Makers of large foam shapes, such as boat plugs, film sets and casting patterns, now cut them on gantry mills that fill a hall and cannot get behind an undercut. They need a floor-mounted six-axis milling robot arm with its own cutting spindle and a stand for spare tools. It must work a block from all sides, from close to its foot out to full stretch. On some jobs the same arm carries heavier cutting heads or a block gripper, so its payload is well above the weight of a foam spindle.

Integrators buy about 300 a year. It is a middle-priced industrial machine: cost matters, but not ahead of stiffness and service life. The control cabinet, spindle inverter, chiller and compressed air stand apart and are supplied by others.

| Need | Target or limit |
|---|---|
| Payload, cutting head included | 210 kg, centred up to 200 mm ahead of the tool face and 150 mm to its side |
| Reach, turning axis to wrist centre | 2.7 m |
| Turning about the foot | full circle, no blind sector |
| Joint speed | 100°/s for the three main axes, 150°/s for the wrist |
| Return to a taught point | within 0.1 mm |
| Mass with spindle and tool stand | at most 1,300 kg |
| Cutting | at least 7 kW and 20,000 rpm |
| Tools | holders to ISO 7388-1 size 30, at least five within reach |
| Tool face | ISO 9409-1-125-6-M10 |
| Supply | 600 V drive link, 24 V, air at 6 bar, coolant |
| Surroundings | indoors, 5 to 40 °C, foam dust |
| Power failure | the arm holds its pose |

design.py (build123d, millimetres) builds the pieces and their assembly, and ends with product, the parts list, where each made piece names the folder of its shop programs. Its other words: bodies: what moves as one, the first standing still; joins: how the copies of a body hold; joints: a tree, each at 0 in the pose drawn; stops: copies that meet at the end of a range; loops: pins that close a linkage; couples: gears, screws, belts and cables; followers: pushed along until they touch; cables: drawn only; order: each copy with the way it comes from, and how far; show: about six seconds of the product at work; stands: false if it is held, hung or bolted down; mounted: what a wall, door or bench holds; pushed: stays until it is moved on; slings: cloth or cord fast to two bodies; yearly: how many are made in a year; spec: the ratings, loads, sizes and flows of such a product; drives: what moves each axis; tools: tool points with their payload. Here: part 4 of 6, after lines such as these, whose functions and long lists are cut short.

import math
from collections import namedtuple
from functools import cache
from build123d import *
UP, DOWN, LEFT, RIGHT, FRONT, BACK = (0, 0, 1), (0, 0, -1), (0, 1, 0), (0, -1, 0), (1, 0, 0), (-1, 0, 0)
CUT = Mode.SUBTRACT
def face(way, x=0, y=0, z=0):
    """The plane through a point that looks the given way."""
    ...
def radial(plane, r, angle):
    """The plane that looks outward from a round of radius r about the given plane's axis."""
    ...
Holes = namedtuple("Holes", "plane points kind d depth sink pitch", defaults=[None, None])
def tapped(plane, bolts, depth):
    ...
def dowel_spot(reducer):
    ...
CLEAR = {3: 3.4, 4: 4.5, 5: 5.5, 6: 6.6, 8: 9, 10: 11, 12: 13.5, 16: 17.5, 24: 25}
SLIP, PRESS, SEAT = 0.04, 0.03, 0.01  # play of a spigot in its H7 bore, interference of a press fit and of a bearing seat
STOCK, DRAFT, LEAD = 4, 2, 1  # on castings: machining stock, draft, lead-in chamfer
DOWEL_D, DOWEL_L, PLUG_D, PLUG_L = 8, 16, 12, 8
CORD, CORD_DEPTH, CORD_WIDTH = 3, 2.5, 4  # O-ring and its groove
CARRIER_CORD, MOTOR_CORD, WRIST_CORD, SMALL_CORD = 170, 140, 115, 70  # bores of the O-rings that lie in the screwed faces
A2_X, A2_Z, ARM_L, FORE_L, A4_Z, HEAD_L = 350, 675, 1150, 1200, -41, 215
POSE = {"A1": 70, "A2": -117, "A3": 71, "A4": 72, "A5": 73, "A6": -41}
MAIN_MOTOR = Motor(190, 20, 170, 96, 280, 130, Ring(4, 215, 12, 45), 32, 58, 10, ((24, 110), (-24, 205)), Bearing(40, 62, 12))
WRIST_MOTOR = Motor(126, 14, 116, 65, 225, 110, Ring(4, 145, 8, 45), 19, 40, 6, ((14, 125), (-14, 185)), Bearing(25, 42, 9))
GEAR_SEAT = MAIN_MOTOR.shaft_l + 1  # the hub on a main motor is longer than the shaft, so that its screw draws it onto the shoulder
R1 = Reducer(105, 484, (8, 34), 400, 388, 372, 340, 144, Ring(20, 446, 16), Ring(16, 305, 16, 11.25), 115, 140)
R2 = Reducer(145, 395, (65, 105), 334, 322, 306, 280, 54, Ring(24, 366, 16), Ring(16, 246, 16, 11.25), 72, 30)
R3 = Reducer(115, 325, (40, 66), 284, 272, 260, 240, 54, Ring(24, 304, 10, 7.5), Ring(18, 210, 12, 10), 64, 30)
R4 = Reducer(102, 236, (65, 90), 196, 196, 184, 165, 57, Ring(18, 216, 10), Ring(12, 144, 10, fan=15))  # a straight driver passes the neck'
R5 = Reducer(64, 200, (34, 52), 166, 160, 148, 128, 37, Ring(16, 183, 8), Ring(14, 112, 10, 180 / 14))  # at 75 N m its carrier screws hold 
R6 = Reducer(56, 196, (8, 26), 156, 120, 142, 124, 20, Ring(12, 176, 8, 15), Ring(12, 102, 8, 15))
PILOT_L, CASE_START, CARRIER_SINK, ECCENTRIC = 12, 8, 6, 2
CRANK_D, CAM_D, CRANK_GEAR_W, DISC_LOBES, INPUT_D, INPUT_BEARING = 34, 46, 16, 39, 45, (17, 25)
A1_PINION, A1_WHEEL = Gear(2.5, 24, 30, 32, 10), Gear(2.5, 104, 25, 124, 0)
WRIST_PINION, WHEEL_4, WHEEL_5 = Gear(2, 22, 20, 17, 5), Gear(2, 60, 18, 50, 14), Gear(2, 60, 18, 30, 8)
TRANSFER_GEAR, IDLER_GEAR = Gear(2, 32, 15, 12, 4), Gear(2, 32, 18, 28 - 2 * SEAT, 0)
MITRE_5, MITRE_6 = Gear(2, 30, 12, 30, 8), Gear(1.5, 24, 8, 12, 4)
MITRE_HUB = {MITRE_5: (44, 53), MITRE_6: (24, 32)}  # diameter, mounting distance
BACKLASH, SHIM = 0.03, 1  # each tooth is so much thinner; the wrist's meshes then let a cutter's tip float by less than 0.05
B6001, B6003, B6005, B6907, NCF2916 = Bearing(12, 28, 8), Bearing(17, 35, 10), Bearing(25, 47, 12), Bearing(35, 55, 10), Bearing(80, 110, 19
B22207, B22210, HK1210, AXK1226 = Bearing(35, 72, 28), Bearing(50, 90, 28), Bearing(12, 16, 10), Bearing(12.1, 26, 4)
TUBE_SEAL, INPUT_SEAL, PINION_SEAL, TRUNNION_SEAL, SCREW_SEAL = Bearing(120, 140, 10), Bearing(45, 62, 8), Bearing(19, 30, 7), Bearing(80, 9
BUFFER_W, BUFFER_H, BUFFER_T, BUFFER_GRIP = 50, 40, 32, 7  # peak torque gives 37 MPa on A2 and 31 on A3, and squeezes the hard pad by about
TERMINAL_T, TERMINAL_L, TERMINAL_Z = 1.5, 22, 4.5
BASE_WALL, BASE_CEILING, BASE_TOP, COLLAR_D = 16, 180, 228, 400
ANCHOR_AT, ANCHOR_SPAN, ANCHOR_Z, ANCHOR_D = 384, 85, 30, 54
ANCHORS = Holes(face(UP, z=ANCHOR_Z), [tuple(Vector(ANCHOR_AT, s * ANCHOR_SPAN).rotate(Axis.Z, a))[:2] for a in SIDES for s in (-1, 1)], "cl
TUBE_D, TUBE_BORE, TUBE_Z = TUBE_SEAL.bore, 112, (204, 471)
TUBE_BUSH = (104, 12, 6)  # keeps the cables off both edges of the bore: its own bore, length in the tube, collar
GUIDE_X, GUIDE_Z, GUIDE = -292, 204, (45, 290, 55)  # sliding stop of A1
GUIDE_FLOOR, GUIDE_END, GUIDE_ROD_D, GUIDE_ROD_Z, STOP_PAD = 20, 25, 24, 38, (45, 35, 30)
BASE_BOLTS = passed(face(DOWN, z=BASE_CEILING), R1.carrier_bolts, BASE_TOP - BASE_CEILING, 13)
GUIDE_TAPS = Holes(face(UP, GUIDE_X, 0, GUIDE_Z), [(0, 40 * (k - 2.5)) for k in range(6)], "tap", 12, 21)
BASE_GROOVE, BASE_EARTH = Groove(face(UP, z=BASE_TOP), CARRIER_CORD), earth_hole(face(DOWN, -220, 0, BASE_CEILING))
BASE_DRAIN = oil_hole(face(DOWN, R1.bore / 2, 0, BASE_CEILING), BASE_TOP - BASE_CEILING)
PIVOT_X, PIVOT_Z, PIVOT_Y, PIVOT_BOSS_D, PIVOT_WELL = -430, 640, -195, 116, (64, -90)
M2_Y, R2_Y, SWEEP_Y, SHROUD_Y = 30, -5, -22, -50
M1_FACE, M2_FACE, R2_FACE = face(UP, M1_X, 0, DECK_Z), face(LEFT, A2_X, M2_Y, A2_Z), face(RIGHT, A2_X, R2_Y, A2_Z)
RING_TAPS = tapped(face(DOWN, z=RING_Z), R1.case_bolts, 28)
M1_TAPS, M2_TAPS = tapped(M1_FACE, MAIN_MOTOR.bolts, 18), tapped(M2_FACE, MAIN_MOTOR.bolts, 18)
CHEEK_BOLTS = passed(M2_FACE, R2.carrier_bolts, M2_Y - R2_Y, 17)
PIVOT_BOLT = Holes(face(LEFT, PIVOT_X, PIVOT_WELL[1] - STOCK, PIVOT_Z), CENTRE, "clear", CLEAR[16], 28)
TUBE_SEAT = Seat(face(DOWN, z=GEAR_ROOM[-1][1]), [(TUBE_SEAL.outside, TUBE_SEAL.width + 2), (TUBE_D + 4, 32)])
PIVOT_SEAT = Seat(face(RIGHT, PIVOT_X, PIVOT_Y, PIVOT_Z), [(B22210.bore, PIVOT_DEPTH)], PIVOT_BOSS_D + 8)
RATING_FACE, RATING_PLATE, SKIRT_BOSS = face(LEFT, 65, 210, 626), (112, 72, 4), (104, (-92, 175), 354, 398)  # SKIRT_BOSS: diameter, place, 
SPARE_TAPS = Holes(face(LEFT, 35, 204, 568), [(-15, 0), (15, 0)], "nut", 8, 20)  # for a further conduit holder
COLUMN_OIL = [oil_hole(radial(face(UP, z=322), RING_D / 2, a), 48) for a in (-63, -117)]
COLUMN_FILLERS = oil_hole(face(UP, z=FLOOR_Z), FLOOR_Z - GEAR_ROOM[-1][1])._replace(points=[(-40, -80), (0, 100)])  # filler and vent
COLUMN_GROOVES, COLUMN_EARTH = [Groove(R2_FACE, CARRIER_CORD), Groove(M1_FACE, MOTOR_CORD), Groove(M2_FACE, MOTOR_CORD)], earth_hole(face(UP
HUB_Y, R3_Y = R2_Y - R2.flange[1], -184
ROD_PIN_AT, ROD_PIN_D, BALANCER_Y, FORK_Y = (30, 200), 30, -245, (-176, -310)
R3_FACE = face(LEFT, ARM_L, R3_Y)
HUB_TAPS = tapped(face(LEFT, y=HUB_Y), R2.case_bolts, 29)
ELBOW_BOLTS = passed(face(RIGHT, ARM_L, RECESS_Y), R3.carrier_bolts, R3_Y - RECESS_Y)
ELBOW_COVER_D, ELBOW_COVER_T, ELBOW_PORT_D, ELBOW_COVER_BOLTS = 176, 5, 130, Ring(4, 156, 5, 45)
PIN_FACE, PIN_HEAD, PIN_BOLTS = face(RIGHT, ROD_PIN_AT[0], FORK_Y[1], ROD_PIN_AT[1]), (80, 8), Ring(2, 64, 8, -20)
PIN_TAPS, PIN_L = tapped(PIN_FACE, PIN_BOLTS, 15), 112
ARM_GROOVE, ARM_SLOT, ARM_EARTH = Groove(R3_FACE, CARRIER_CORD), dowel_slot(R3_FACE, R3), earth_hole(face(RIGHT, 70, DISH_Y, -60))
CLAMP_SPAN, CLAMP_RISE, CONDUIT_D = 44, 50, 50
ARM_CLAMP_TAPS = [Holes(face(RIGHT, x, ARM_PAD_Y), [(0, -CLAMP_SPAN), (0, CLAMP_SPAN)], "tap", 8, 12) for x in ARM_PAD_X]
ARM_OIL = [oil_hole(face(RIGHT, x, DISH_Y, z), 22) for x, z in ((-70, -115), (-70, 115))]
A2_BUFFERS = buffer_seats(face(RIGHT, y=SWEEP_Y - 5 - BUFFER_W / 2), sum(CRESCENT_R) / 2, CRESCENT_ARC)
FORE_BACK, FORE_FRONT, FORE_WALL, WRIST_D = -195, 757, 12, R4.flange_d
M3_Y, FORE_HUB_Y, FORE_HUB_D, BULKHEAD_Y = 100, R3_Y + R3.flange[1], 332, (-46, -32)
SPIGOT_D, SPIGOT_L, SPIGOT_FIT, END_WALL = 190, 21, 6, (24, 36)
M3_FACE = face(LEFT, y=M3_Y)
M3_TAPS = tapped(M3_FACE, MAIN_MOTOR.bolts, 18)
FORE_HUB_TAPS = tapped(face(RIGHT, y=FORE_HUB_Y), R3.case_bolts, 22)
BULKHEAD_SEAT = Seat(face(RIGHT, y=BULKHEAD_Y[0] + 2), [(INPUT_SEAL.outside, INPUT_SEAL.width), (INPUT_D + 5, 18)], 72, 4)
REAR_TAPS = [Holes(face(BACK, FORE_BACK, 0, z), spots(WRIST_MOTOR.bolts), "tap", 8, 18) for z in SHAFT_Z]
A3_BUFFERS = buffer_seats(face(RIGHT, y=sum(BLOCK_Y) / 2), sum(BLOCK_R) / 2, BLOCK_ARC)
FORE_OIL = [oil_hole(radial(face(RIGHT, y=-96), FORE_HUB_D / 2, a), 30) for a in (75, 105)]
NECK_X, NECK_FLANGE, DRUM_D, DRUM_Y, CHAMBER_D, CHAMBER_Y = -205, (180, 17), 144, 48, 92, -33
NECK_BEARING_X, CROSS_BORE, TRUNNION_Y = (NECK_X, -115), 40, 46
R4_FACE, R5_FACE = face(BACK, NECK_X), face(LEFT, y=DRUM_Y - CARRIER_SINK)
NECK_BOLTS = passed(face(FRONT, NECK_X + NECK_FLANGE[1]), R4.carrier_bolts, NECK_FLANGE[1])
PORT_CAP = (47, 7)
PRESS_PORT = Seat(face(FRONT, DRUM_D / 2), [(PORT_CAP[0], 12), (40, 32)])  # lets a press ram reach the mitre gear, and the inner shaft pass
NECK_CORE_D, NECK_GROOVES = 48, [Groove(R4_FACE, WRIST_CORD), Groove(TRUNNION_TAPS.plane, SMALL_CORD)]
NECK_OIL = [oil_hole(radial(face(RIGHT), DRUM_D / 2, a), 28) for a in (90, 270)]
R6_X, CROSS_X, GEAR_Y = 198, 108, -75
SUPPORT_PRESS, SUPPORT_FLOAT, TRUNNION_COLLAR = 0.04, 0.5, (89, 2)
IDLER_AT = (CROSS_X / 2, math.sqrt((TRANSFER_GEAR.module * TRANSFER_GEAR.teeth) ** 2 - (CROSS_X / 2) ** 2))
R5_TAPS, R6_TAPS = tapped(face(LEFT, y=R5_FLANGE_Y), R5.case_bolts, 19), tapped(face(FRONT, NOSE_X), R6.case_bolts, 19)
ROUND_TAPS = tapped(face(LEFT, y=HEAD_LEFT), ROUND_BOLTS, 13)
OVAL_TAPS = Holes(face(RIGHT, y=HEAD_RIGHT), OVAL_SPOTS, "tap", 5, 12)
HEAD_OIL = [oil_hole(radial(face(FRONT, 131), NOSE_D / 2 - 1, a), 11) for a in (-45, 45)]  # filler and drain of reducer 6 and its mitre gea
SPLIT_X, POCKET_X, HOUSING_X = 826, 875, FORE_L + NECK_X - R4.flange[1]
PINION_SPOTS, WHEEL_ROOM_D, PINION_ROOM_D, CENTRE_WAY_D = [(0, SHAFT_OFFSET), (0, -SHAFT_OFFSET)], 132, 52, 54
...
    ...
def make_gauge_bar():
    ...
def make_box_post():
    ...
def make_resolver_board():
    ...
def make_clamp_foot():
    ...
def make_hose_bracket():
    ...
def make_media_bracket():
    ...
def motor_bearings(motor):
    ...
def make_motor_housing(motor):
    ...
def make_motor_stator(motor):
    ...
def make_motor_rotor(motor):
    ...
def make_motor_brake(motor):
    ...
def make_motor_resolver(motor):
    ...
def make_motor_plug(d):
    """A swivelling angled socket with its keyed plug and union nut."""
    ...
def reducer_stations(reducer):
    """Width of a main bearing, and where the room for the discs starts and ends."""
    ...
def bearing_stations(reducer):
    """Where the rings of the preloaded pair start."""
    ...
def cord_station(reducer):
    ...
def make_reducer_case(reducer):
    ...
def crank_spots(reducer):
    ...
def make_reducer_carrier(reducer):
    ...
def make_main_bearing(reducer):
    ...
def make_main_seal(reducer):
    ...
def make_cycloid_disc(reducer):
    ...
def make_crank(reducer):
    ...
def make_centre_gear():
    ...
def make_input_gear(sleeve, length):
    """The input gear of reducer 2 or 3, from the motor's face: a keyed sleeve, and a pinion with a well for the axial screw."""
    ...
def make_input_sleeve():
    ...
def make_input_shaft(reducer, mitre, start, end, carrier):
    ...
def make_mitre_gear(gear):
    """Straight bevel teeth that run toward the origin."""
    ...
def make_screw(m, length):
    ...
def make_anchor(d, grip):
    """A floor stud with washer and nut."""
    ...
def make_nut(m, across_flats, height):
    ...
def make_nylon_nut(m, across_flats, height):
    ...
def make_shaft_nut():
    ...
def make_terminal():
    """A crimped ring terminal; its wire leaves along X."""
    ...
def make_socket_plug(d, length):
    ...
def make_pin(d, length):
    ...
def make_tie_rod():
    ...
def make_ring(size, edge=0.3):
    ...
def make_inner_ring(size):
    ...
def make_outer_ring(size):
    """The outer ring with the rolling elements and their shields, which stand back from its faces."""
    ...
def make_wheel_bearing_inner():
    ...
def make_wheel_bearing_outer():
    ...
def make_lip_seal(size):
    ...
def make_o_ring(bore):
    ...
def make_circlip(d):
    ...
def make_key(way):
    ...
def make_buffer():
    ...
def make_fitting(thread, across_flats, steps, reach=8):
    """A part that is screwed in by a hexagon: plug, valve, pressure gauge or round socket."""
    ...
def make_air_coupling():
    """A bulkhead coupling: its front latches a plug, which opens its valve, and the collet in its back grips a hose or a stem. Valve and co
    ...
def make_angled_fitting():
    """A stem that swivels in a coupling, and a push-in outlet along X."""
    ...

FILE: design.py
def make_cartridge(reach):
    """Its sprung pin is drawn at rest; the probe that is screwed on pushes it down into the notch."""
    with BuildPart() as cartridge:
        turn([(0, -reach), (0.3, -reach), (1.5, 2 - reach), (1.5, -8), (GAUGE_THREAD / 2, -8), (GAUGE_THREAD / 2, 10), (5.5, 10), (5.5, 20, 1), (0, 20)])
        pull(hexagon(10), 0, 6)
    return cartridge.part


def make_stop_pad():
    with BuildPart() as pad:
        pull(oblong(*STOP_PAD[:2], 4) - discs(GUIDE_ROD_D - 0.5), 0, STOP_PAD[2])
    return pad.part


def make_cup_seal(size):
    """A U-cup whose lips look down."""
    inner, outer, width = size.bore / 2, size.outside / 2, size.width - 0.3
    return turned([(inner - 0.3, 0), (inner + 1, 0), ((inner + outer) / 2, width / 2), (outer - 1, 0), (outer + 0.3, 0), (outer, width / 2), (outer, width), (inner, width), (inner, width / 2)])


def make_guide_ring():
    with BuildPart() as band:
        pull(sector((GUIDE_RING.bore / 2, GUIDE_RING.outside / 2 - 0.03), (2, 358)), 0.1, GUIDE_RING.width - 0.1)
    return band.part


def make_accumulator():
    r, end, wall = ACCUMULATOR_D / 2, ACCUMULATOR_L - 16, ACCUMULATOR_WALL
    with BuildPart() as accumulator:
        spin(outline([(0, 22), (r, 22, r - 8), (r, end, r - 8), (0, end)]))
        pull(hexagon(36), 0, 24)
        pull(discs(PORT_THREAD), -14, 0)
        turn(stepped([(34, ACCUMULATOR_L)], end - 4, edge=2))
        pull(discs(9), -14, 22 + 2 * wall, mode=CUT)
        spin(outline([(0, 22 + wall), (r - wall, 22 + wall, r - 8 - wall), (r - wall, end - wall, r - 8 - wall), (0, end - wall)]), mode=CUT)
    return accumulator.part


def make_bellows():
    """One cuff is clipped on the gland and the other on the rod, so the folds open with the stroke."""
    (root, crest), start, end = (d / 2 for d in BELLOWS_D), CUFF_L[0], BELLOWS_L - CUFF_L[1]
    radii = [GLAND_STEPS[1][0] / 2, *[(crest, root)[k % 2] for k in range(2 * BELLOWS_FOLDS - 1)], ROD_D / 2 - 0.03]
    folds = [(r, start + (end - start) * k / (len(radii) - 1)) for k, r in enumerate(radii)]
    inside = [(r - BELLOWS_WALL, z) if r == crest else (r, z + side * BELLOWS_WALL) for r, z in folds[1:-1] for side in ((0,) if r == crest else (-1, 1))]
    outside = [(r + BELLOWS_WALL, z) if r == root else (r, z + side * BELLOWS_WALL) for r, z in folds[1:-1] for side in ((0,) if r == root else (-1, 1))]
    near, far = radii[0], radii[-1]
    breathers = Holes(face(UP, z=end), BREATHER_SPOTS, "clear", BREATHER_D, (end - start) / BELLOWS_FOLDS)
    return turned([(near, 0), (near, start + BELLOWS_WALL), *inside, (far, end - BELLOWS_WALL), (far, BELLOWS_L), (far + 2, BELLOWS_L), (far + 2, end), *outside[::-1], (near + 2, start), (near + 2, 0)], [breathers])


def make_conduit_clamp(count):
    """Hinged plastic rings on an M10 stud; the conduits run along X."""
    rise = CLAMP_RISE - FOOT_SIZE[2]
    centres, half = [(0, rise + k * CLAMP_PITCH) for k in range(count)], CLAMP_RING.width / 2
    with BuildPart() as clamp:
        pull(discs(CLAMP_RING.outside, centres), -half, half, face(FRONT))
        for centre in centres:
            pull(oblong(CLAMP_RING.outside + 18, 16, 3, centre), 6 - half, half - 6, face(FRONT))
        turn(stepped([(CLAMP_STUD[0], 0), (28, 10)], -CLAMP_STUD[1]))
        pull(discs(CLAMP_RING.bore, centres), -half, half, face(FRONT), CUT)
    return clamp.part


def make_hose_holder():
    (d, height), wall = HOLDER, HOLDER_WALL
    with BuildPart() as holder:
        spin(outline([(0, -PORT_L), (PLUG_D / 2, -PORT_L), (PLUG_D / 2, 0), (d / 2, 0, 4), (d / 2, height, 12), (0, height)]))
        spin(outline([(0, wall), (d / 2 - wall, wall), (d / 2 - wall, height - wall, 12 - wall), (0, height - wall)]), mode=CUT)
        pull(discs(HOLDER_WAY_D), -d, d, radial(face(UP, z=HOLDER_WAY_Z), 0, 90 + HOLDER_LEAN), CUT)
        pull(oblong(*HOLDER_WINDOW), 0, d, Plane((0, 0, AIR_PORT_H + FITTING_RISE), RIGHT, BACK), CUT)
    return holder.part


def make_distributor():
    length, width, height = DISTRIBUTOR
    with BuildPart() as box:
        pull(oblong(length, width, 12), 0, height)
        fillet(box.edges().group_by(Axis.Z)[-1], 5)
        pull(oblong(length + 50, 30, 8), 0, DISTRIBUTOR_EAR)
        pull(discs(CLEAR[8], DISTRIBUTOR_TAPS.points), 0, DISTRIBUTOR_EAR, mode=CUT)
    return box.part


def make_cable_entry():
    """A split frame with a rubber insert round each cable; frame and inserts are one body"""
    with BuildPart() as entry:
        pull(oblong(*ENTRY) - discs(CLEAR[ENTRY_TAPS.d], ENTRY_TAPS.points) - [discs(d, ways) for d, ways in ENTRY_WAYS.items()], 0, ENTRY_T)
    return entry.part


def make_edge_seal():
    width, grip, bead = EDGE_SEAL
    side = [(THICK_SHEET / 2, 0), (THICK_SHEET / 2, -grip), (width / 2, -grip), (width / 2, 1.5, 1), (2, 1.5), (2, bead, 1.9)]
    with BuildPart() as seal:
        pull(outline(side + [(-x, *rest) for x, *rest in side[::-1]]), -BOX_W / 2, BOX_W / 2, face(FRONT))
    return seal.part


def make_blanking_plug(ways):
    r = ways.d / 2
    return turned([(0, 2), (r + BLANK_RIM, 2, 1), (r + BLANK_RIM, 0), (r, 0), (r, -SHEET), (r + 0.8, -SHEET), (r - 1, -SHEET - 3), (r - 3, -SHEET - 3), (r - 3, 0), (0, 0)])


def make_tube_bush():
    inner, length, collar = TUBE_BUSH
    with BuildPart() as bush:
        spin(outline([(inner / 2, -length, 3), (TUBE_BORE / 2, -length), (TUBE_BORE / 2, 0), (TUBE_D / 2, 0), (TUBE_D / 2, collar, 2), (inner / 2, collar, 5)]))
    return bush.part


def make_earth_bar():
    width, length, thick = EARTH_BAR
    with BuildPart() as bar:
        pull(oblong(width, length, at=(0, length / 2 - 10)) - discs(CLEAR[8]), 0, thick)
        pull(discs(8, [(0, y) for y in EARTH_WAYS]), thick, thick + 4)
        pull(discs(5, [(y, thick / 2) for y in EARTH_WAYS]), -width / 2, width / 2, face(FRONT), CUT)
    return bar.part


def make_rating_plate():
    with BuildPart() as plate:
        pull(oblong(*RATING_PLATE), 0, 0.8)
    return plate.part


def make_socket():
    width, length, height = SOCKET_SIZE
    with BuildPart() as socket:
        pull(oblong(width, length, 4), 0, 4)
        pull(oblong(width - 1, length - 22, 5), 4, height)
        pull(oblong(SOCKET_CUT[0] - 2, SOCKET_CUT[1] - 2, 3), -16, 0)
        pull(oblong(width - 8, length - 30, 3), height - 12, height, mode=CUT)
        pull(discs(7, [(0, 14)]), -width / 2 - 5, width / 2 + 5, face(FRONT))  # pins of the locking lever
        pull(discs(CLEAR[4], SOCKET_SPOTS), 0, 4, mode=CUT)
    return socket.part


# ======== Where everything stands
def on(frame, plane, z=0, turned_by=0):
    return frame * plane.location * Pos(Z=z) * Rot(Z=turned_by)


def at_holes(frame, *patterns, lift=0):
    """The mouth of each hole, or the floor of its counterbore."""
    return [frame * h.plane.location * Pos(*p, lift - (h.sink[1] if h.sink else 0)) for h in patterns for p in h.points]


def behind(places, thick):
    return [on(place, face(DOWN), thick) for place in places]


COLUMN = Rot(Z=180)
BASE = COLUMN * Rot(Z=POSE["A1"])
ARM = COLUMN * Pos(A2_X, 0, A2_Z) * Rot(Y=POSE["A2"])
FORE = ARM * Pos(X=ARM_L) * Rot(Y=POSE["A3"])
WRIST = FORE * Pos(FORE_L, 0, A4_Z)
NECK = WRIST * Rot(X=POSE["A4"])
HEAD = NECK * Rot(Y=POSE["A5"])
FLANGE = on(HEAD, face(FRONT, HEAD_L), 0, POSE["A6"])
SPINDLE_PLATE = FLANGE * Pos(Z=ADAPTER_Z[1])
SPINDLE = SPINDLE_PLATE * Pos(Z=SPINDLE_PLATE_T + SPINDLE_W / 2) * Rot(X=-90)
ALONG = on(FORE, face(FRONT, z=A4_Z))
CARRIER, HOUSING = ALONG * Pos(Z=FORE_FRONT), ALONG * Pos(Z=SPLIT_X)
CASES = {R1: COLUMN * Pos(Z=BASE_TOP), R2: on(ARM, face(RIGHT, y=R2_Y)), R3: on(FORE, face(LEFT, y=R3_Y)), R4: on(WRIST, R4_FACE), R5: on(HEAD, R5_FACE), R6: on(HEAD, face(BACK, R6_X))}

CARRIERS = {R1: BASE * Pos(Z=BASE_TOP), R2: on(COLUMN, R2_FACE), R3: on(ARM, R3_FACE), R4: on(NECK, R4_FACE), R5: on(NECK, R5_FACE), R6: on(FLANGE, face(DOWN, z=-FLANGE_T))}
MAIN_MOTORS = [on(COLUMN, M1_FACE, 0, 180), on(COLUMN, M2_FACE, 0, 180), on(FORE, M3_FACE, 0, 180)]
WRIST_MOTORS = [*[on(FORE, taps.plane) for taps in REAR_TAPS], on(CARRIER, CARRIER_BACK)]
MAIN_PLUGS, WRIST_PLUGS = ([[place * Pos(motor.body / 2, *spot) * Rot(Y=90) * Rot(Z=swivel) for spot, swivel in zip(motor.plugs, pair)] for place, pair in zip(places, swivels)]
                           for motor, places, swivels in ((MAIN_MOTOR, MAIN_MOTORS, [(-90, 0), (-90, -90), (-90, -90)]), (WRIST_MOTOR, WRIST_MOTORS, [(0, 0), (0, 0), (180, 180)])))

# Each wheel is turned so that a gap faces the tooth of the one before it.
WHEEL_TURN, IDLER_LINE = 180 / WHEEL_4.teeth, math.degrees(math.atan2(IDLER_AT[1], IDLER_AT[0]))
CROSS_TURN = 180 / MITRE_6.teeth + POSE["A5"]
IDLER_TURN = 2 * IDLER_LINE + 180 - CROSS_TURN + 180 / IDLER_GEAR.teeth
COUNTER_TURN = -2 * IDLER_LINE + 180 - IDLER_TURN + 180 / IDLER_GEAR.teeth
LINES = [ALONG * Pos(*p) * Rot(Z=key) for p, key in zip(PINION_SPOTS, (-90, 90))]
WHEELS, LINE_6 = ALONG * Rot(Z=WHEEL_TURN), ALONG * Rot(Z=POSE["A4"])
INPUT_5 = on(NECK, face(LEFT), 0, 180 + WHEEL_TURN - POSE["A4"] + 180 / MITRE_5.teeth)
CROSS, COUNTER = on(HEAD, face(RIGHT), 0, CROSS_TURN), on(HEAD, face(RIGHT, CROSS_X), 0, COUNTER_TURN)
IDLER = on(HEAD, face(RIGHT, IDLER_AT[0], GEAR_Y, IDLER_AT[1]), 2, IDLER_TURN)
INPUT_6 = on(HEAD, face(FRONT, CROSS_X), 0, 180 - COUNTER_TURN + 180 / MITRE_6.teeth)
APEX_5, APEX_6 = (on(line, face(DOWN, z=FORE_L)) for line in (WHEELS, LINE_6))
TRUNNION_AT, SLEEVE_AT = on(NECK, face(RIGHT)), on(HEAD, face(RIGHT, CROSS_X))
WRIST_ROTORS = [*[on(line, face(DOWN, z=FORE_BACK)) for line in LINES], on(LINE_6, face(DOWN, z=FORE_FRONT - SPIGOT_L))]
COUPLING_OVER = COUPLING_HUB + END_FLOAT
SHAFT_ENDS = [on(line, end) for line in LINES for end in (face(UP, z=LONG_X[0]), face(DOWN, z=LONG_X[1]))]
COUPLINGS = [end * Pos(Z=-COUPLING_OVER) for end in SHAFT_ENDS]
COUPLING_6, WHEEL_BEARING = LINE_6 * Pos(Z=SHAFT_6_X[0] - COUPLING_GAP / 2), ALONG * Pos(Z=WHEEL_BEARING_X)
MOTOR_HUB = on(COUPLING_6, face(DOWN), COUPLING_GAP / 2)
HUB_SCREWS = [on(hub, face(BACK, -SHAFT_D / 2, 0, lock.plane.origin.Z), HUB_SCREW[1]) for hubs, lock in ((COUPLINGS, COUPLING_LOCK), ([MOTOR_HUB], FLEX_LOCK)) for hub in hubs]
PINION_BEARINGS = [line * Pos(Z=x) for line in LINES for x in (SPLIT_X - B6003.width, POCKET_X)]
NECK_BEARINGS = [ALONG * Pos(Z=FORE_L + x) for x in NECK_BEARING_X]
SMALL_BEARINGS = [*[shaft * Pos(Z=z) for shaft in (CROSS, COUNTER) for z in (CROSS_START, -GEAR_Y - B6001.width)], IDLER, IDLER * Pos(Z=IDLER_GEAR.width - B6001.width)]
SUPPORT = TRUNNION_AT * Pos(Z=TRUNNION_STEPS[1][1] - NCF2916.width)
ROUND_AT, OVAL_AT, ELBOW_COVER_AT = on(HEAD, ROUND_TAPS.plane), on(HEAD, OVAL_TAPS.plane, GASKET_SQUEEZED), on(ARM, ELBOW_BOLTS.plane)

PIVOT = COLUMN * Pos(PIVOT_X, BALANCER_Y, PIVOT_Z)
ROD_REACH = (PIVOT.inverse() * ARM * Pos(ROD_PIN_AT[0], BALANCER_Y, ROD_PIN_AT[1])).position
CYLINDER = PIVOT * Rot(Y=-math.degrees(math.atan2(ROD_REACH.Z, ROD_REACH.X)))
ROD = CYLINDER * Pos(X=ROD_REACH.length)
BELLOWS_L = ROD_REACH.length + ROD_SHOULDER - LEAD - MANIFOLD_X - BELLOWS_Z
BARREL_AT, MANIFOLD_AT, PISTON_AT = on(CYLINDER, face(FRONT, BARREL_X[0])), on(CYLINDER, face(FRONT, MANIFOLD_X)), on(ROD, face(FRONT, PISTON_X))
PIVOT_BEARING, ROD_BEARING = on(PIVOT, face(RIGHT), -B22210.width / 2), on(ROD, face(RIGHT), -B22207.width / 2)
CAP_AT, STOP = PIVOT_BEARING * Pos(Z=B22210.width), on(BASE, GUIDE_TAPS.plane)
SET_SCREWS = at_holes(STOP, GUIDE_LOCK, lift=6 + GUIDE_ROD_Z + (GUIDE_ROD_D - SLIP) / 2 - GUIDE[2])
BOARD = on(BASE, BOX_FRONT, -STANDOFF[1]) * Pos(Y=BOARD_Z) * Rot(Y=180)
ENTRY_AT, EARTH_BAR_AT = on(BASE, ENTRY_TAPS.plane), at_holes(BASE, EARTH_TAP, lift=-THICK_SHEET)[0] * Rot(Y=180)
BOX_SIDES = [on(BASE, face(RIGHT), z) for z in (SIDE_Y, -SIDE_Y - SHEET)]
PANEL_EDGES = [on(BASE, PANEL, -THICK_SHEET / 2) * Pos(Y=PANEL_L) * Rot(X=-90), on(BASE, BOX_BACK, -THICK_SHEET / 2) * Pos(Y=PANEL_FOOT[1]) * Rot(X=90)]
OIL_PORTS = at_holes(MANIFOLD_AT, *LINE_TAPS, GAUGE_TAP, lift=PORT_SEAL.width)
FEET = [on(COLUMN, COLUMN_CLAMP_TAPS.plane), *[on(ARM, taps.plane, 0, 90) for taps in ARM_CLAMP_TAPS]]
TWIN_CLAMPS = [on(COLUMN, COLUMN_CLAMP_TAPS.plane, FOOT_SIZE[2], 180 - COLUMN_CLAMP_LEAN), on(COLUMN, BRACKET_TAP.plane, 0, 180)]
ARM_CLAMPS = [on(ARM, taps.plane, FOOT_SIZE[2]) for taps in ARM_CLAMP_TAPS]
AIR_PORTS, SIGNAL_PORTS, (HOLDER_PORT,) = ([on(FORE, face(LEFT, x, CONNECTOR_Y + THICK_SHEET, z)) for x, z in group] for group in (AIR_SPOTS, SIGNAL_SPOTS, [HOLDER_AT]))
AIR_PLUGS = [port * Rot(Z=-swivel) * Pos(Z=AIR_PORT_H) for port, swivel in zip(AIR_PORTS, PLUG_SWIVELS)]
AIR_ELBOWS, INLETS = behind([port * Rot(Z=-swivel) for port, swivel in zip(AIR_PORTS, ELBOW_SWIVELS)], AIR_PORT_L), at_holes(BASE, MEDIA_PORTS)
DISTRIBUTOR_AT, PACK_CLAMP = on(FORE, DISTRIBUTOR_TAPS.plane), on(FORE, PACK_TAP.plane, 0, 90)
OIL_PLUGS = (at_holes(COLUMN, *COLUMN_OIL) + at_holes(ARM, *ARM_OIL) + at_holes(FORE, *FORE_OIL) + at_holes(HOUSING, *HOUSING_OIL) + at_holes(NECK, *NECK_OIL)
             + at_holes(OVAL_AT, OVAL_OIL) + at_holes(HEAD, *HEAD_OIL) + at_holes(BASE, BASE_DRAIN) + at_holes(COLUMN, COLUMN_FILLERS))
GAUGE_POST, GAUGE_BLOCKS, GAUGE_BAR_AT = on(BASE, A1_GAUGE_TAPS.plane), [on(COLUMN, A2_GAUGE_TAPS.plane), on(NECK, A4_GAUGE_TAPS.plane)], on(HEAD, A6_GAUGE_TAPS.plane)
GAUGES = [on(GAUGE_POST, GAUGE_POST_HOLES[1].plane), *[on(block, GAUGE_BLOCK_HOLES[1].plane) for block in GAUGE_BLOCKS], on(GAUGE_BAR_AT, GAUGE_BAR_HOLES[1].plane)]
ELBOW_GAUGE, HEAD_GAUGE = on(ARM, A3_GAUGE[1].plane), on(HEAD, A5_GAUGE[1].plane)
DOWELS = ([CARRIERS[r] * Pos(*dowel_spot(r), -DOWEL_L / 2) for r in CARRIERS] + [HOUSING * Pos(*p, -DOWEL_L / 2) for p in HOUSING_PINS]
          + at_holes(FLANGE, ADAPTER_PINS, lift=-DOWEL_L / 2) + at_holes(SPINDLE_PLATE, SPINDLE_PINS, lift=-DOWEL_L / 2))
EARTH_POINTS = [at_holes(frame, hole)[0] * Rot(Z=angle) for frame, hole, angle in ((BASE, BASE_EARTH, 180), (COLUMN, COLUMN_EARTH, -90), (ARM, ARM_EARTH, 180), (FORE, FORE_EARTH, 90))]
RACK = Pos(*RACK_AT) * Rot(Z=RACK_TURN)
FORKS = [RACK * Pos(x, 0, RACK_TOP) for x in TOOL_X]
FORK_WASHERS = [seat for fork in FORKS for seat in at_holes(fork, FORK_HOLES)]
TOOLS = [fork * Pos(0, TOOL_Y, FORK_SIZE[2] / 2 + VEE_AT - (FORK_SLOT - VEE_ROOT_D) / 2 * VEE_SLOPE) for fork in FORKS]  # each hangs on the upper flank of its groove

# Socket cap screws, ISO 4762 12.9: thread, length, places. These, the set screws, the studs and both threads of the piston rod are set with thread-locker.
# Those that carry the wrist grip 2 diameters or more of the cast aluminium; 30 N m (M8) and 60 N m (M10) load its threads to under 60% of stripping.
# Anaerobic sealant closes the oil plugs, the seat of the cable tube, the split of the gear housing and the face of carrier 5.
SCREWS = {
    "Base screw": (16, 60, at_holes(BASE, BASE_BOLTS)),
    "Guide screw": (12, 25, at_holes(STOP, GUIDE_BOLTS)),
    "Box screw": (8, 16, at_holes(BASE, FLOOR_HOLES)),
    "Post screw": (6, 12, at_holes(BASE, *POST_HOLES) + at_holes(BOX_SIDES[0], SIDE_HOLES) + behind(at_holes(BOX_SIDES[1], SIDE_HOLES)[2:], SHEET)),
    "Media bracket screw": (6, 16, at_holes(BASE, MEDIA_HOLES)),
    "Socket screw": (4, 8, at_holes(BASE, SOCKET_TAPS, lift=4)),
    "Earth screw": (8, 25, at_holes(BASE, EARTH_TAP)),
    "Entry screw": (5, 25, at_holes(BASE, ENTRY_TAPS, lift=ENTRY_T)),
    "Gauge post screw": (5, 60, at_holes(GAUGE_POST, GAUGE_POST_HOLES[0])),
    "Gauge block screw": (5, 25, [seat for block in GAUGE_BLOCKS for seat in at_holes(block, GAUGE_BLOCK_HOLES[0])]),
    "Gauge bar screw": (5, 20, at_holes(GAUGE_BAR_AT, GAUGE_BAR_HOLES[0])),
    "Blanking screw": (8, 10, at_holes(COLUMN, SPARE_TAPS)),
    "Bonding screw": (6, 10, [place * Pos(Z=TERMINAL_T) for place in EARTH_POINTS]),
    "Board screw": (3, 6, [BOARD * Pos(*p, BOARD_SIZE[2]) for p in BOARD_SPOTS]),
    "Fork screw": (6, 20, [seat * Pos(Z=WASHER_M6.width) for seat in FORK_WASHERS]),
    "Ring screw": (16, 50, at_holes(COLUMN, RING_TAPS, lift=R1.flange[1] - R1.flange[0])),
    "Cheek screw": (16, 40, at_holes(COLUMN, CHEEK_BOLTS)),
    "Main motor screw": (12, 35, at_holes(COLUMN, M1_TAPS, M2_TAPS, lift=MAIN_MOTOR.plate) + at_holes(FORE, M3_TAPS, lift=MAIN_MOTOR.plate)),
    "Gear screw": (10, 25, [on(motor, face(DOWN), GEAR_SEAT + 5 + seal) for motor, seal in zip(MAIN_MOTORS, (0, 0, SCREW_SEAL.width))]),
    "Pivot screw": (16, 40, at_holes(COLUMN, PIVOT_BOLT)),
    "Cap screw": (8, 60, at_holes(CAP_AT, CAP_HOLES)),
    "Bracket screw": (8, 16, at_holes(COLUMN, BRACKET_TAPS, lift=BRACKET_T)),
    "Foot screw": (8, 20, at_holes(COLUMN, COLUMN_CLAMP_TAPS, lift=FOOT_SIZE[2]) + at_holes(ARM, *ARM_CLAMP_TAPS, lift=FOOT_SIZE[2])),
    "Hub screw": (16, 65, at_holes(ARM, HUB_TAPS, lift=R2.flange[1] - R2.flange[0])),
    "Elbow screw": (12, 45, at_holes(ARM, ELBOW_BOLTS)),
    "Elbow cover screw": (5, 12, at_holes(ELBOW_COVER_AT, ELBOW_COVER_HOLES)),
    "Pin screw": (8, 20, at_holes(ARM, PIN_TAPS, lift=PIN_HEAD[1])),
    "Buffer screw": (8, 20, at_holes(ARM, *A2_BUFFERS, lift=BUFFER_GRIP) + at_holes(FORE, *A3_BUFFERS, lift=BUFFER_GRIP)),
    "A3 case screw": (10, 45, at_holes(FORE, FORE_HUB_TAPS, lift=R3.flange[1] - R3.flange[0])),
    "Wrist motor screw": (8, 30, at_holes(FORE, *REAR_TAPS, lift=WRIST_MOTOR.plate) + at_holes(CARRIER, M6_TAPS, lift=WRIST_MOTOR.plate)),
    "Wrist screw": (10, 200, at_holes(HOUSING, HOUSING_WAYS, lift=R4.flange[1] - R4.flange[0])),
    "A4 case screw": (10, 40, at_holes(HOUSING, SHORT_TAPS, lift=R4.flange[1] - R4.flange[0])),
    "Carrier screw": (8, 80, at_holes(CARRIER, CARRIER_BOLTS)),
    "Distributor screw": (8, 20, at_holes(FORE, DISTRIBUTOR_TAPS, lift=DISTRIBUTOR_EAR)),
    "Connector plate screw": (8, 20, at_holes(FORE, CONNECTOR_TAPS, lift=THICK_SHEET)),
    "Neck screw": (10, 30, at_holes(NECK, NECK_BOLTS)),
    "A5 carrier screw": (10, 80, at_holes(NECK, tapped(R5_FACE, R5.carrier_bolts, 0), lift=R5.length)),
    "Trunnion screw": (6, 30, at_holes(TRUNNION_AT, TRUNNION_HOLES)),
    "A5 case screw": (8, 35, at_holes(HEAD, R5_TAPS, lift=R5.flange[1] - R5.flange[0])),
    "A6 case screw": (8, 35, at_holes(HEAD, R6_TAPS, lift=R6.flange[1] - R6.flange[0])),
    "Sleeve screw": (4, 12, at_holes(SLEEVE_AT, SLEEVE_HOLES)),
    "Round cover screw": (5, 16, at_holes(ROUND_AT, ROUND_HOLES)),
    "Oval cover screw": (5, 16, at_holes(OVAL_AT, OVAL_HOLES)),
    "Flange screw": (8, 20, at_holes(FLANGE, FLANGE_BOLTS)),
    "Adapter screw": (10, 25, at_holes(FLANGE, ADAPTER_BOLTS)),
    "Plate screw": (8, 20, at_holes(SPINDLE_PLATE, PLATE_BOLTS)),
    "Spindle screw": (8, 20, at_holes(SPINDLE_PLATE, SPINDLE_BOLTS)),
}


def copies(places, piece):
    return [place * piece for place in places]


def screws(name):
    m, length, places = SCREWS[name]
    return copies(places, make_screw(m, length))


def blanking_plugs(ways):
    return copies(at_holes(BOX_SIDES[0], ways) + behind(at_holes(BOX_SIDES[1], ways), SHEET), make_blanking_plug(ways))


def bearing_places(reducer):
    return [CASES[reducer] * Pos(Z=z) for z in bearing_stations(reducer)]


def seal_place(reducer):
    return CASES[reducer] * Pos(Z=CASE_START + 1)


def cord_place(reducer):
    return CASES[reducer] * Pos(Z=cord_station(reducer))


def in_grooves(frame, *grooves):
    return [on(frame, g.plane, CORD / 2 - CORD_DEPTH) for g in grooves]


def disc_places(reducer):
    _, start, end = reducer_stations(reducer)
    return [CARRIERS[reducer] * Pos(side * ECCENTRIC, 0, z + 0.5) for side, z in ((1, start), (-1, (start + end) / 2))]


def crank_places(reducer):
    return [CARRIERS[reducer] * Pos(*p) for p in crank_spots(reducer)]


def key_places(shafts, *ways):
    return [on(shaft, key_seat(way)) for shaft in shafts for way in ways]


def cord_for(d):
    """The O-ring that lies in the groove of a spigot of diameter d."""
    return make_o_ring(d - 2 * CORD_DEPTH)


if __name__ == "__main__":
    assembly = Compound(children=[
        BASE * make_base(),  # Base-1
        COLUMN * make_column(),  # Column-1
        ARM * make_lower_arm(),  # Lower arm-1
        FORE * make_forearm(),  # Forearm-1
        CARRIER * make_motor_carrier(),  # Motor carrier-1
        HOUSING * make_gear_housing(),  # Gear housing-1
        NECK * make_wrist_neck(),  # Wrist neck-1
        HEAD * make_swing_head(),  # Swing head-1
        FLANGE * make_tool_flange(),  # Tool flange-1
        ROUND_AT * make_round_cover(),  # Round cover-1
        OVAL_AT * make_oval_cover(),  # Oval cover-1
        on(HEAD, OVAL_TAPS.plane) * make_oval_gasket(),  # Oval gasket-1
        ELBOW_COVER_AT * make_elbow_cover(),  # Elbow cover-1
        BASE * make_cable_tube(),  # Cable tube-1
        *copies([on(BASE, face(UP, z=TUBE_Z[1])), on(BASE, face(DOWN, z=BASE_CEILING))], make_tube_bush()),  # Tube bush
        on(COLUMN, RATING_FACE) * make_rating_plate(),  # Rating plate-1
        STOP * make_stop_guide(),  # Stop guide-1
        STOP * make_stop_slider(),  # Stop slider-1
        on(STOP, face(LEFT, z=GUIDE_ROD_Z)) * make_guide_rod(),  # Guide rod-1
        *copies([on(STOP, holes.plane, -GUIDE_END - STOP_PAD[2]) for holes in GUIDE_ROD_HOLES], make_stop_pad()),  # Ring buffer
        *copies(at_holes(ARM, *A2_BUFFERS) + at_holes(FORE, *A3_BUFFERS), make_buffer()),  # Stop buffer
        *copies(at_holes(BASE, ANCHORS), make_anchor(24, ANCHOR_Z)),  # Anchor bolt
        *copies(MAIN_MOTORS, make_motor_housing(MAIN_MOTOR)),  # Main motor housing
        *copies(MAIN_MOTORS, make_motor_stator(MAIN_MOTOR)),  # Main motor stator
        *copies(MAIN_MOTORS, make_motor_rotor(MAIN_MOTOR)),  # Main motor rotor
        *copies(MAIN_MOTORS, make_motor_brake(MAIN_MOTOR)),  # Main motor brake
        *copies([place * Pos(Z=z) for place in MAIN_MOTORS for z in motor_bearings(MAIN_MOTOR)], make_ring(MAIN_MOTOR.bearing)),  # Main motor bearing

        *copies(MAIN_MOTORS, make_motor_resolver(MAIN_MOTOR)),  # Main motor resolver
        *copies([plugs[0] for plugs in MAIN_PLUGS], make_motor_plug(34)),  # Main power plug
        *copies([plugs[1] for plugs in MAIN_PLUGS], make_motor_plug(26)),  # Main signal plug
        *copies(WRIST_MOTORS, make_motor_housing(WRIST_MOTOR)),  # Wrist motor housing
        *copies(WRIST_MOTORS, make_motor_stator(WRIST_MOTOR)),  # Wrist motor stator
        *copies(WRIST_ROTORS, make_motor_rotor(WRIST_MOTOR)),  # Wrist motor rotor
        *copies(WRIST_MOTORS, make_motor_brake(WRIST_MOTOR)),  # Wrist motor brake
        *copies([place * Pos(Z=z) for place in WRIST_MOTORS for z in motor_bearings(WRIST_MOTOR)], make_ring(WRIST_MOTOR.bearing)),  # Wrist motor bearing
        *copies(WRIST_MOTORS, make_motor_resolver(WRIST_MOTOR)),  # Wrist motor resolver
        *copies(sum(WRIST_PLUGS, []), make_motor_plug(25)),  # Wrist motor plug
        CASES[R1] * make_reducer_case(R1),  # A1 reducer case-1
        CARRIERS[R1] * make_reducer_carrier(R1),  # A1 reducer carrier-1
        *copies(bearing_places(R1), make_main_bearing(R1)),  # A1 main bearing
        seal_place(R1) * make_main_seal(R1),  # A1 lip seal-1
        cord_place(R1) * cord_for(R1.pilot),  # A1 O-ring-1
        *copies(disc_places(R1), make_cycloid_disc(R1)),  # A1 cycloid disc
        *copies(crank_places(R1), make_crank(R1)),  # A1 crank
        CASES[R2] * make_reducer_case(R2),  # A2 reducer case-1
        CARRIERS[R2] * make_reducer_carrier(R2),  # A2 reducer carrier-1
        *copies(bearing_places(R2), make_main_bearing(R2)),  # A2 main bearing
        seal_place(R2) * make_main_seal(R2),  # A2 lip seal-1
        cord_place(R2) * cord_for(R2.pilot),  # A2 O-ring-1
        *copies(disc_places(R2), make_cycloid_disc(R2)),  # A2 cycloid disc
        *copies(crank_places(R2), make_crank(R2)),  # A2 crank
        CASES[R3] * make_reducer_case(R3),  # A3 reducer case-1
        CARRIERS[R3] * make_reducer_carrier(R3),  # A3 reducer carrier-1
        *copies(bearing_places(R3), make_main_bearing(R3)),  # A3 main bearing
        seal_place(R3) * make_main_seal(R3),  # A3 lip seal-1
        cord_place(R3) * cord_for(R3.pilot),  # A3 O-ring-1
        *copies(disc_places(R3), make_cycloid_disc(R3)),  # A3 cycloid disc
        *copies(crank_places(R3), make_crank(R3)),  # A3 crank
        CASES[R4] * make_reducer_case(R4),  # A4 reducer case-1
        CARRIERS[R4] * make_reducer_carrier(R4),  # A4 reducer carrier-1
        *copies(bearing_places(R4), make_main_bearing(R4)),  # A4 main bearing
        seal_place(R4) * make_main_seal(R4),  # A4 lip seal-1
        cord_place(R4) * cord_for(R4.pilot),  # A4 O-ring-1
        CASES[R5] * make_reducer_case(R5),  # A5 reducer case-1
        CARRIERS[R5] * make_reducer_carrier(R5),  # A5 reducer carrier-1
        *copies(bearing_places(R5), make_main_bearing(R5)),  # A5 main bearing
        seal_place(R5) * make_main_seal(R5),  # A5 lip seal-1
        cord_place(R5) * cord_for(R5.pilot),  # A5 O-ring-1
        CASES[R6] * make_reducer_case(R6),  # A6 reducer case-1
        CARRIERS[R6] * make_reducer_carrier(R6),  # A6 reducer carrier-1
        *copies(bearing_places(R6), make_main_bearing(R6)),  # A6 main bearing
        seal_place(R6) * make_main_seal(R6),  # A6 lip seal-1
        cord_place(R6) * cord_for(R6.pilot),  # A6 O-ring-1
        CASES[R1] * Rot(Z=180 / A1_WHEEL.teeth) * make_centre_gear(),  # A1 reducer input-1
        MAIN_MOTORS[1] * make_input_gear(70, M2_Y - R2_Y + R2.length + 2 + CRANK_GEAR_W),  # A2 reducer input-1
        MAIN_MOTORS[2] * make_input_gear(M3_Y - BULKHEAD_Y[0] + 2, M3_Y - R3_Y - R3.length - 2),  # A3 reducer input-1
        WHEELS * make_input_sleeve(),  # A4 reducer input-1
        INPUT_5 * make_input_shaft(R5, MITRE_5, CROSS_START, R5_FACE.origin.Y + R5.length - 2, face(UP, z=R5_FACE.origin.Y)),  # A5 reducer input-1
        INPUT_6 * make_input_shaft(R6, MITRE_6, FORE_L - SHAFT_6_X[1], R6_X - CROSS_X - 8, face(DOWN, z=R6_X - CROSS_X)),  # A6 reducer input-1
        MAIN_MOTORS[0] * Pos(Z=-GEAR_SEAT) * make_a1_pinion(),  # A1 pinion-1
        on(MAIN_MOTORS[0], face(DOWN), GEAR_SEAT) * make_end_washer(),  # End washer-1
        on(COLUMN, TUBE_SEAT.plane, -TUBE_SEAL.width - 2) * make_lip_seal(TUBE_SEAL),  # Tube seal-1
        on(FORE, BULKHEAD_SEAT.plane, -INPUT_SEAL.width) * make_lip_seal(INPUT_SEAL),  # Input seal-1
        *copies([line * Pos(Z=SPLIT_X - B6003.width - PINION_SEAL.width - 1) for line in LINES], make_lip_seal(PINION_SEAL)),  # Pinion seal
        ROUND_AT * Pos(Z=-COVER_SPIGOT / 2) * cord_for(R5.flange_d + 2),  # Round cover O-ring-1
        ELBOW_COVER_AT * Pos(Z=-COVER_SPIGOT / 2) * cord_for(ELBOW_PORT_D),  # Elbow cover O-ring-1
        *copies(in_grooves(BASE, BASE_GROOVE) + in_grooves(COLUMN, COLUMN_GROOVES[0]) + in_grooves(ARM, ARM_GROOVE), make_o_ring(CARRIER_CORD)),  # Carrier O-ring
        *copies(in_grooves(COLUMN, *COLUMN_GROOVES[1:]), make_o_ring(MOTOR_CORD)),  # Motor O-ring
        *copies(in_grooves(NECK, NECK_GROOVES[0]) + in_grooves(CARRIER, CARRIER_GROOVE), make_o_ring(WRIST_CORD)),  # Wrist O-ring
        *copies(in_grooves(NECK, NECK_GROOVES[1]) + in_grooves(FLANGE, FLANGE_GROOVE), make_o_ring(SMALL_CORD)),  # Small O-ring
        TRUNNION_AT * Pos(Z=DRUM_Y) * make_lip_seal(TRUNNION_SEAL),  # Trunnion seal-1
        on(MAIN_MOTORS[2], face(DOWN), GEAR_SEAT + 5) * make_ring(SCREW_SEAL, 0),  # Sealing washer-1
        *copies(LINES, make_long_shaft()),  # Long shaft
        *copies(SHAFT_ENDS, make_shaft_end()),  # Shaft end
        *copies(LINES, make_shaft_guard()),  # Shaft guard
        *copies(COUPLINGS, make_coupling()),  # Coupling
        MOTOR_HUB * make_coupling_hub(SHAFT_D, WRIST_MOTOR.key, FLEX_LOCK),  # Motor coupling hub-1
        *copies(HUB_SCREWS, make_socket_plug(*HUB_SCREW)),  # Hub set screw
        on(COUPLING_6, face(UP), COUPLING_GAP / 2) * make_coupling_hub(MITRE_6.bore - HUB_PRESS, MITRE_6.key),  # Shaft coupling hub-1
        COUPLING_6 * make_coupling_sleeve(),  # Coupling sleeve-1
        *copies(SET_SCREWS, make_socket_plug(6, 6)),  # Set screw
        *copies(LINES, make_pinion_shaft()),  # Pinion shaft
        *copies([on(LINES[0], face(DOWN, z=POCKET_X)), LINES[1] * Pos(Z=SPLIT_X)], make_wrist_pinion()),  # Wrist pinion
        WHEELS * Pos(Z=WHEEL_X[WHEEL_4]) * make_a4_wheel(),  # A4 wheel-1
        WHEELS * Pos(Z=WHEEL_X[WHEEL_5]) * make_a5_wheel(),  # A5 wheel-1
        on(WHEELS, face(DOWN, z=WHEEL_X[WHEEL_4])) * make_circlip(WHEEL_4.bore),  # A4 circlip-1
        on(WHEELS, face(DOWN, z=WHEEL_X[WHEEL_5])) * make_circlip(WHEEL_5.bore),  # A5 circlip-1
        on(WHEEL_BEARING, face(DOWN)) * make_circlip(B6005.bore),  # Bearing circlip-1
        WHEELS * make_a5_hollow_shaft(),  # A5 hollow shaft-1
        LINE_6 * make_a6_inner_shaft(),  # A6 inner shaft-1
        *copies([APEX_5, INPUT_5], make_mitre_gear(MITRE_5)),  # Large mitre gear
        *copies([APEX_6, CROSS, COUNTER, INPUT_6], make_mitre_gear(MITRE_6)),  # Small mitre gear
        *copies([apex * Pos(Z=MITRE_HUB[MITRE_5][1]) for apex in (APEX_5, INPUT_5)], make_ring((30.1, 42, SHIM), 0)),  # Large shim
        *copies([apex * Pos(Z=MITRE_HUB[MITRE_6][1]) for apex in (CROSS, COUNTER, INPUT_6)], make_ring((12.1, 18, SHIM), 0)),  # Small shim
        *copies([LINE_6 * Pos(Z=x) for x in (SHAFT_5_X[1], SHAFT_5_X[0] - AXK1226.width)], make_ring(AXK1226)),  # Thrust bearing
        TRUNNION_AT * make_trunnion(),  # Trunnion-1
        SLEEVE_AT * make_bearing_sleeve(),  # Bearing sleeve-1
        *copies([CROSS, COUNTER], make_cross_shaft()),  # Cross shaft
        *copies([shaft * Pos(Z=CROSS_START + B6001.width) for shaft in (CROSS, COUNTER)], make_bearing_spacer()),  # Bearing spacer
        *copies([shaft * Pos(Z=-GEAR_Y) for shaft in (CROSS, COUNTER)], make_transfer_gear()),  # Transfer gear
        *copies([shaft * Pos(Z=NUT_Y) for shaft in (CROSS, COUNTER)], make_shaft_nut()),  # Lock nut
        IDLER * make_idler_gear(),  # Idler gear-1
        IDLER * Pos(Z=-2) * make_idler_pin(),  # Idler pin-1
        IDLER * Pos(Z=IDLER_GEAR.width) * make_circlip(B6001.bore),  # Idler circlip-1
        IDLER * Pos(Z=B6001.width) * make_ring(IDLER_SPACER, 0),  # Idler spacer-1
        on(NECK, PRESS_PORT.plane, -PRESS_PORT.steps[0][1]) * turned(stepped([PORT_CAP])),  # Sealing cap-1
        *copies(key_places(LINES, PINION_KEYS[0]), make_key(PINION_KEYS[0])),  # Coupling key
        *copies(key_places([LINE_6], SHAFT_6_KEYS[0]), make_key(SHAFT_6_KEYS[0])),  # Long key
        *copies(key_places(LINES, PINION_KEYS[1]), make_key(PINION_KEYS[1])),  # Pinion key
        *copies(key_places([WHEELS], *SHAFT_5_KEYS) + key_places([INPUT_5], INPUT_KEYS[MITRE_5]), make_key(SHAFT_5_KEYS[0])),  # Wheel key
        *copies(key_places([LINE_6], SHAFT_6_KEYS[1]) + key_places([INPUT_6], INPUT_KEYS[MITRE_6]) + key_places([CROSS, COUNTER], *CROSS_KEYS), make_key(CROSS_KEYS[0])),  # Small key
        *copies(PINION_BEARINGS, make_inner_ring(B6003)),  # Pinion bearing inner
        *copies(PINION_BEARINGS, make_outer_ring(B6003)),  # Pinion bearing outer
        *copies([line * Pos(Z=POCKET_X + B6003.width) for line in LINES], make_ring(WAVE_SPRING, 0)),  # Wave washer
        *copies(NECK_BEARINGS, make_inner_ring(B6907)),  # Neck bearing inner
        *copies(NECK_BEARINGS, make_outer_ring(B6907)),  # Neck bearing outer
        WHEEL_BEARING * make_wheel_bearing_inner(),  # Wheel bearing inner-1
        WHEEL_BEARING * make_wheel_bearing_outer(),  # Wheel bearing outer-1
        *copies(SMALL_BEARINGS, make_inner_ring(B6001)),  # Small bearing inner
        *copies(SMALL_BEARINGS, make_outer_ring(B6001)),  # Small bearing outer
        SUPPORT * make_inner_ring(NCF2916),  # Support bearing inner-1
        SUPPORT * Pos(Z=-SUPPORT_FLOAT) * make_outer_ring(NCF2916),  # Support bearing outer-1
        *copies([ALONG * Pos(Z=x) for x in NEEDLE_X], make_ring(HK1210._replace(bore=HK1210.bore + SLIP))),  # Needle bearing
        *copies(DOWELS, make_pin(DOWEL_D, DOWEL_L)),  # Dowel
        *copies(OIL_PLUGS, make_socket_plug(PLUG_D, PLUG_L)),  # Oil plug
        *copies(GAUGES, make_cartridge(GAUGE_REACH)),  # Zeroing cartridge
        ELBOW_GAUGE * make_cartridge(A3_REACH),  # A3 zeroing cartridge-1
        HEAD_GAUGE * make_cartridge(A5_REACH),  # A5 zeroing cartridge-1
        GAUGE_POST * make_gauge_post(),  # Gauge post-1
        *copies(GAUGE_BLOCKS, make_gauge_block()),  # Gauge block
        GAUGE_BAR_AT * make_gauge_bar(),  # Gauge bar-1
        CYLINDER * make_cylinder_eye(),  # Cylinder eye-1
        BARREL_AT * make_cylinder_barrel(),  # Cylinder barrel-1
        MANIFOLD_AT * make_cylinder_head(),  # Cylinder head-1
        MANIFOLD_AT * make_rod_gland(),  # Rod gland-1
        PISTON_AT * make_piston(),  # Piston-1
        on(ROD, face(FRONT)) * make_piston_rod(),  # Piston rod-1
        ROD * make_rod_eye(),  # Rod eye-1
        *copies([BARREL_AT * Pos(Z=z) for z in (5, BARREL_L - 5)], cord_for(BARREL[1])),  # Barrel O-ring
        on(PISTON_AT, face(DOWN, z=PISTON_SEAL_Z + PISTON_SEAL.width)) * make_cup_seal(PISTON_SEAL),  # Piston seal-1
        *copies([PISTON_AT * Pos(Z=z) for z in GUIDE_RING_Z], make_guide_ring()),  # Guide ring
        PISTON_AT * Pos(Z=PISTON_L - CORD_WIDTH) * cord_for(ROD_NECK[0]),  # Piston O-ring-1
        MANIFOLD_AT * Pos(Z=GLAND_CORD_Z) * cord_for(GLAND_D),  # Gland O-ring-1
        MANIFOLD_AT * Pos(Z=ROD_SEAL_Z) * make_cup_seal(ROD_SEAL),  # Rod seal-1
        on(MANIFOLD_AT, face(DOWN, z=WIPER_Z + WIPER.width)) * make_cup_seal(WIPER),  # Rod wiper-1
        *copies(at_holes(CYLINDER, TIE_TAPS, lift=TIE_L - 19), make_tie_rod()),  # Tie rod
        *copies([MANIFOLD_AT * Pos(*p, MANIFOLD_T) for p in TIE_SPOTS], make_nylon_nut(12, 18, 10.8)),  # Tie nut
        *copies(at_holes(MANIFOLD_AT, PORT_TAPS, lift=ACCUMULATOR_SEAL.width), make_accumulator()),  # Accumulator
        *copies(at_holes(MANIFOLD_AT, PORT_TAPS), make_ring(ACCUMULATOR_SEAL, 0)),  # Accumulator washer
        *copies(at_holes(MANIFOLD_AT, *LINE_TAPS, GAUGE_TAP), make_ring(PORT_SEAL, 0)),  # Port washer
        OIL_PORTS[0] * make_fitting(PLUG_D, 17, [(16, 7)]),  # Line plug-1
        OIL_PORTS[2] * make_fitting(PLUG_D, 17, [(14, 14), (58, 36), (66, 42)]),  # Pressure gauge-1
        MANIFOLD_AT * Pos(Z=BELLOWS_Z) * make_bellows(),  # Bellows-1
        MANIFOLD_AT * Pos(Z=BELLOWS_Z + 3) * make_ring((GLAND_D + 3.4, GLAND_D + 5, 7), 0),  # Bellows clip-1
        MANIFOLD_AT * Pos(Z=BELLOWS_Z + BELLOWS_L - 9) * make_ring((ROD_D + 3.4, ROD_D + 5, 7), 0),  # Rod clip-1
        OIL_PORTS[1] * make_fitting(PLUG_D, 17, [(14, 14), (19, 30)]),  # Filling valve-1
        on(COLUMN, PIVOT_SEAT.plane) * make_pivot_pin(),  # Pivot pin-1
        CAP_AT * make_pivot_cap(),  # Pivot cap-1
        PIVOT_BEARING * make_inner_ring(B22210),  # Pivot bearing inner-1
        PIVOT_BEARING * make_outer_ring(B22210),  # Pivot bearing outer-1
        on(ARM, PIN_FACE) * make_rod_pin(),  # Rod pin-1
        *copies([on(ROD, face(way), B22207.width / 2) for way in (LEFT, RIGHT)], make_eye_spacer()),  # Eye spacer
        ROD_BEARING * make_inner_ring(B22207),  # Rod bearing inner-1
        ROD_BEARING * make_outer_ring(B22207),  # Rod bearing outer-1
        BASE * make_box_body(),  # Box body-1
        ENTRY_AT * make_cable_entry(),  # Cable entry-1
        *copies(PANEL_EDGES, make_edge_seal()),  # Edge seal
        BASE * make_plug_panel(),  # Plug panel-1
        *copies(BOX_SIDES, make_box_side()),  # Box side
        *copies([on(BASE, face(RIGHT), z) for z in (SIDE_Y - GASKET_T, -SIDE_Y)], make_box_gasket()),  # Box gasket
        *blanking_plugs(BLANKS[0]),  # Blanking plug
        *blanking_plugs(BLANKS[1]),  # Large blanking plug
        *blanking_plugs(BLANKS[2]),  # Small blanking plug
        BASE * make_media_bracket(),  # Media bracket-1
        *copies([BASE * place for place in POST_PLACES], make_box_post()),  # Box post
        *copies([on(BASE, PANEL) * Pos(*p) for p in SOCKET_AT], make_socket()),  # Power socket
        *copies(at_holes(BASE, DATA_PORT) + SIGNAL_PORTS, make_fitting(PLUG_D, 22, [(20, 20)], PORT_L)),  # Signal socket
        *copies(AIR_PORTS + INLETS, make_air_coupling()),  # Air coupling
        *copies(AIR_PLUGS, make_angled_fitting()),  # Coupling plug
        *copies(AIR_ELBOWS, make_angled_fitting()),  # Hose elbow
        *copies(behind([*at_holes(BASE, DATA_PORT), *SIGNAL_PORTS, *AIR_PORTS, HOLDER_PORT, *INLETS], THICK_SHEET), make_nut(PLUG_D, 17, 5)),  # Panel nut
        EARTH_BAR_AT * make_earth_bar(),  # Earth bar-1
        EARTH_BAR_AT * Pos(Z=EARTH_BAR[2]) * make_nylon_nut(8, 13, 6.8),  # Earth nut-1
        *copies(EARTH_POINTS, make_terminal()),  # Earth terminal
        *copies([place * Rot(X=180) for place in at_holes(BASE, STANDOFF_HOLES)], make_ring((3, *STANDOFF), 0)),  # Standoff
        BOARD * make_resolver_board(),  # Resolver board-1
        *copies(FEET, make_clamp_foot()),  # Clamp foot
        COLUMN * make_hose_bracket(),  # Hose bracket-1

        *copies(TWIN_CLAMPS, make_conduit_clamp(2)),  # Twin clamp
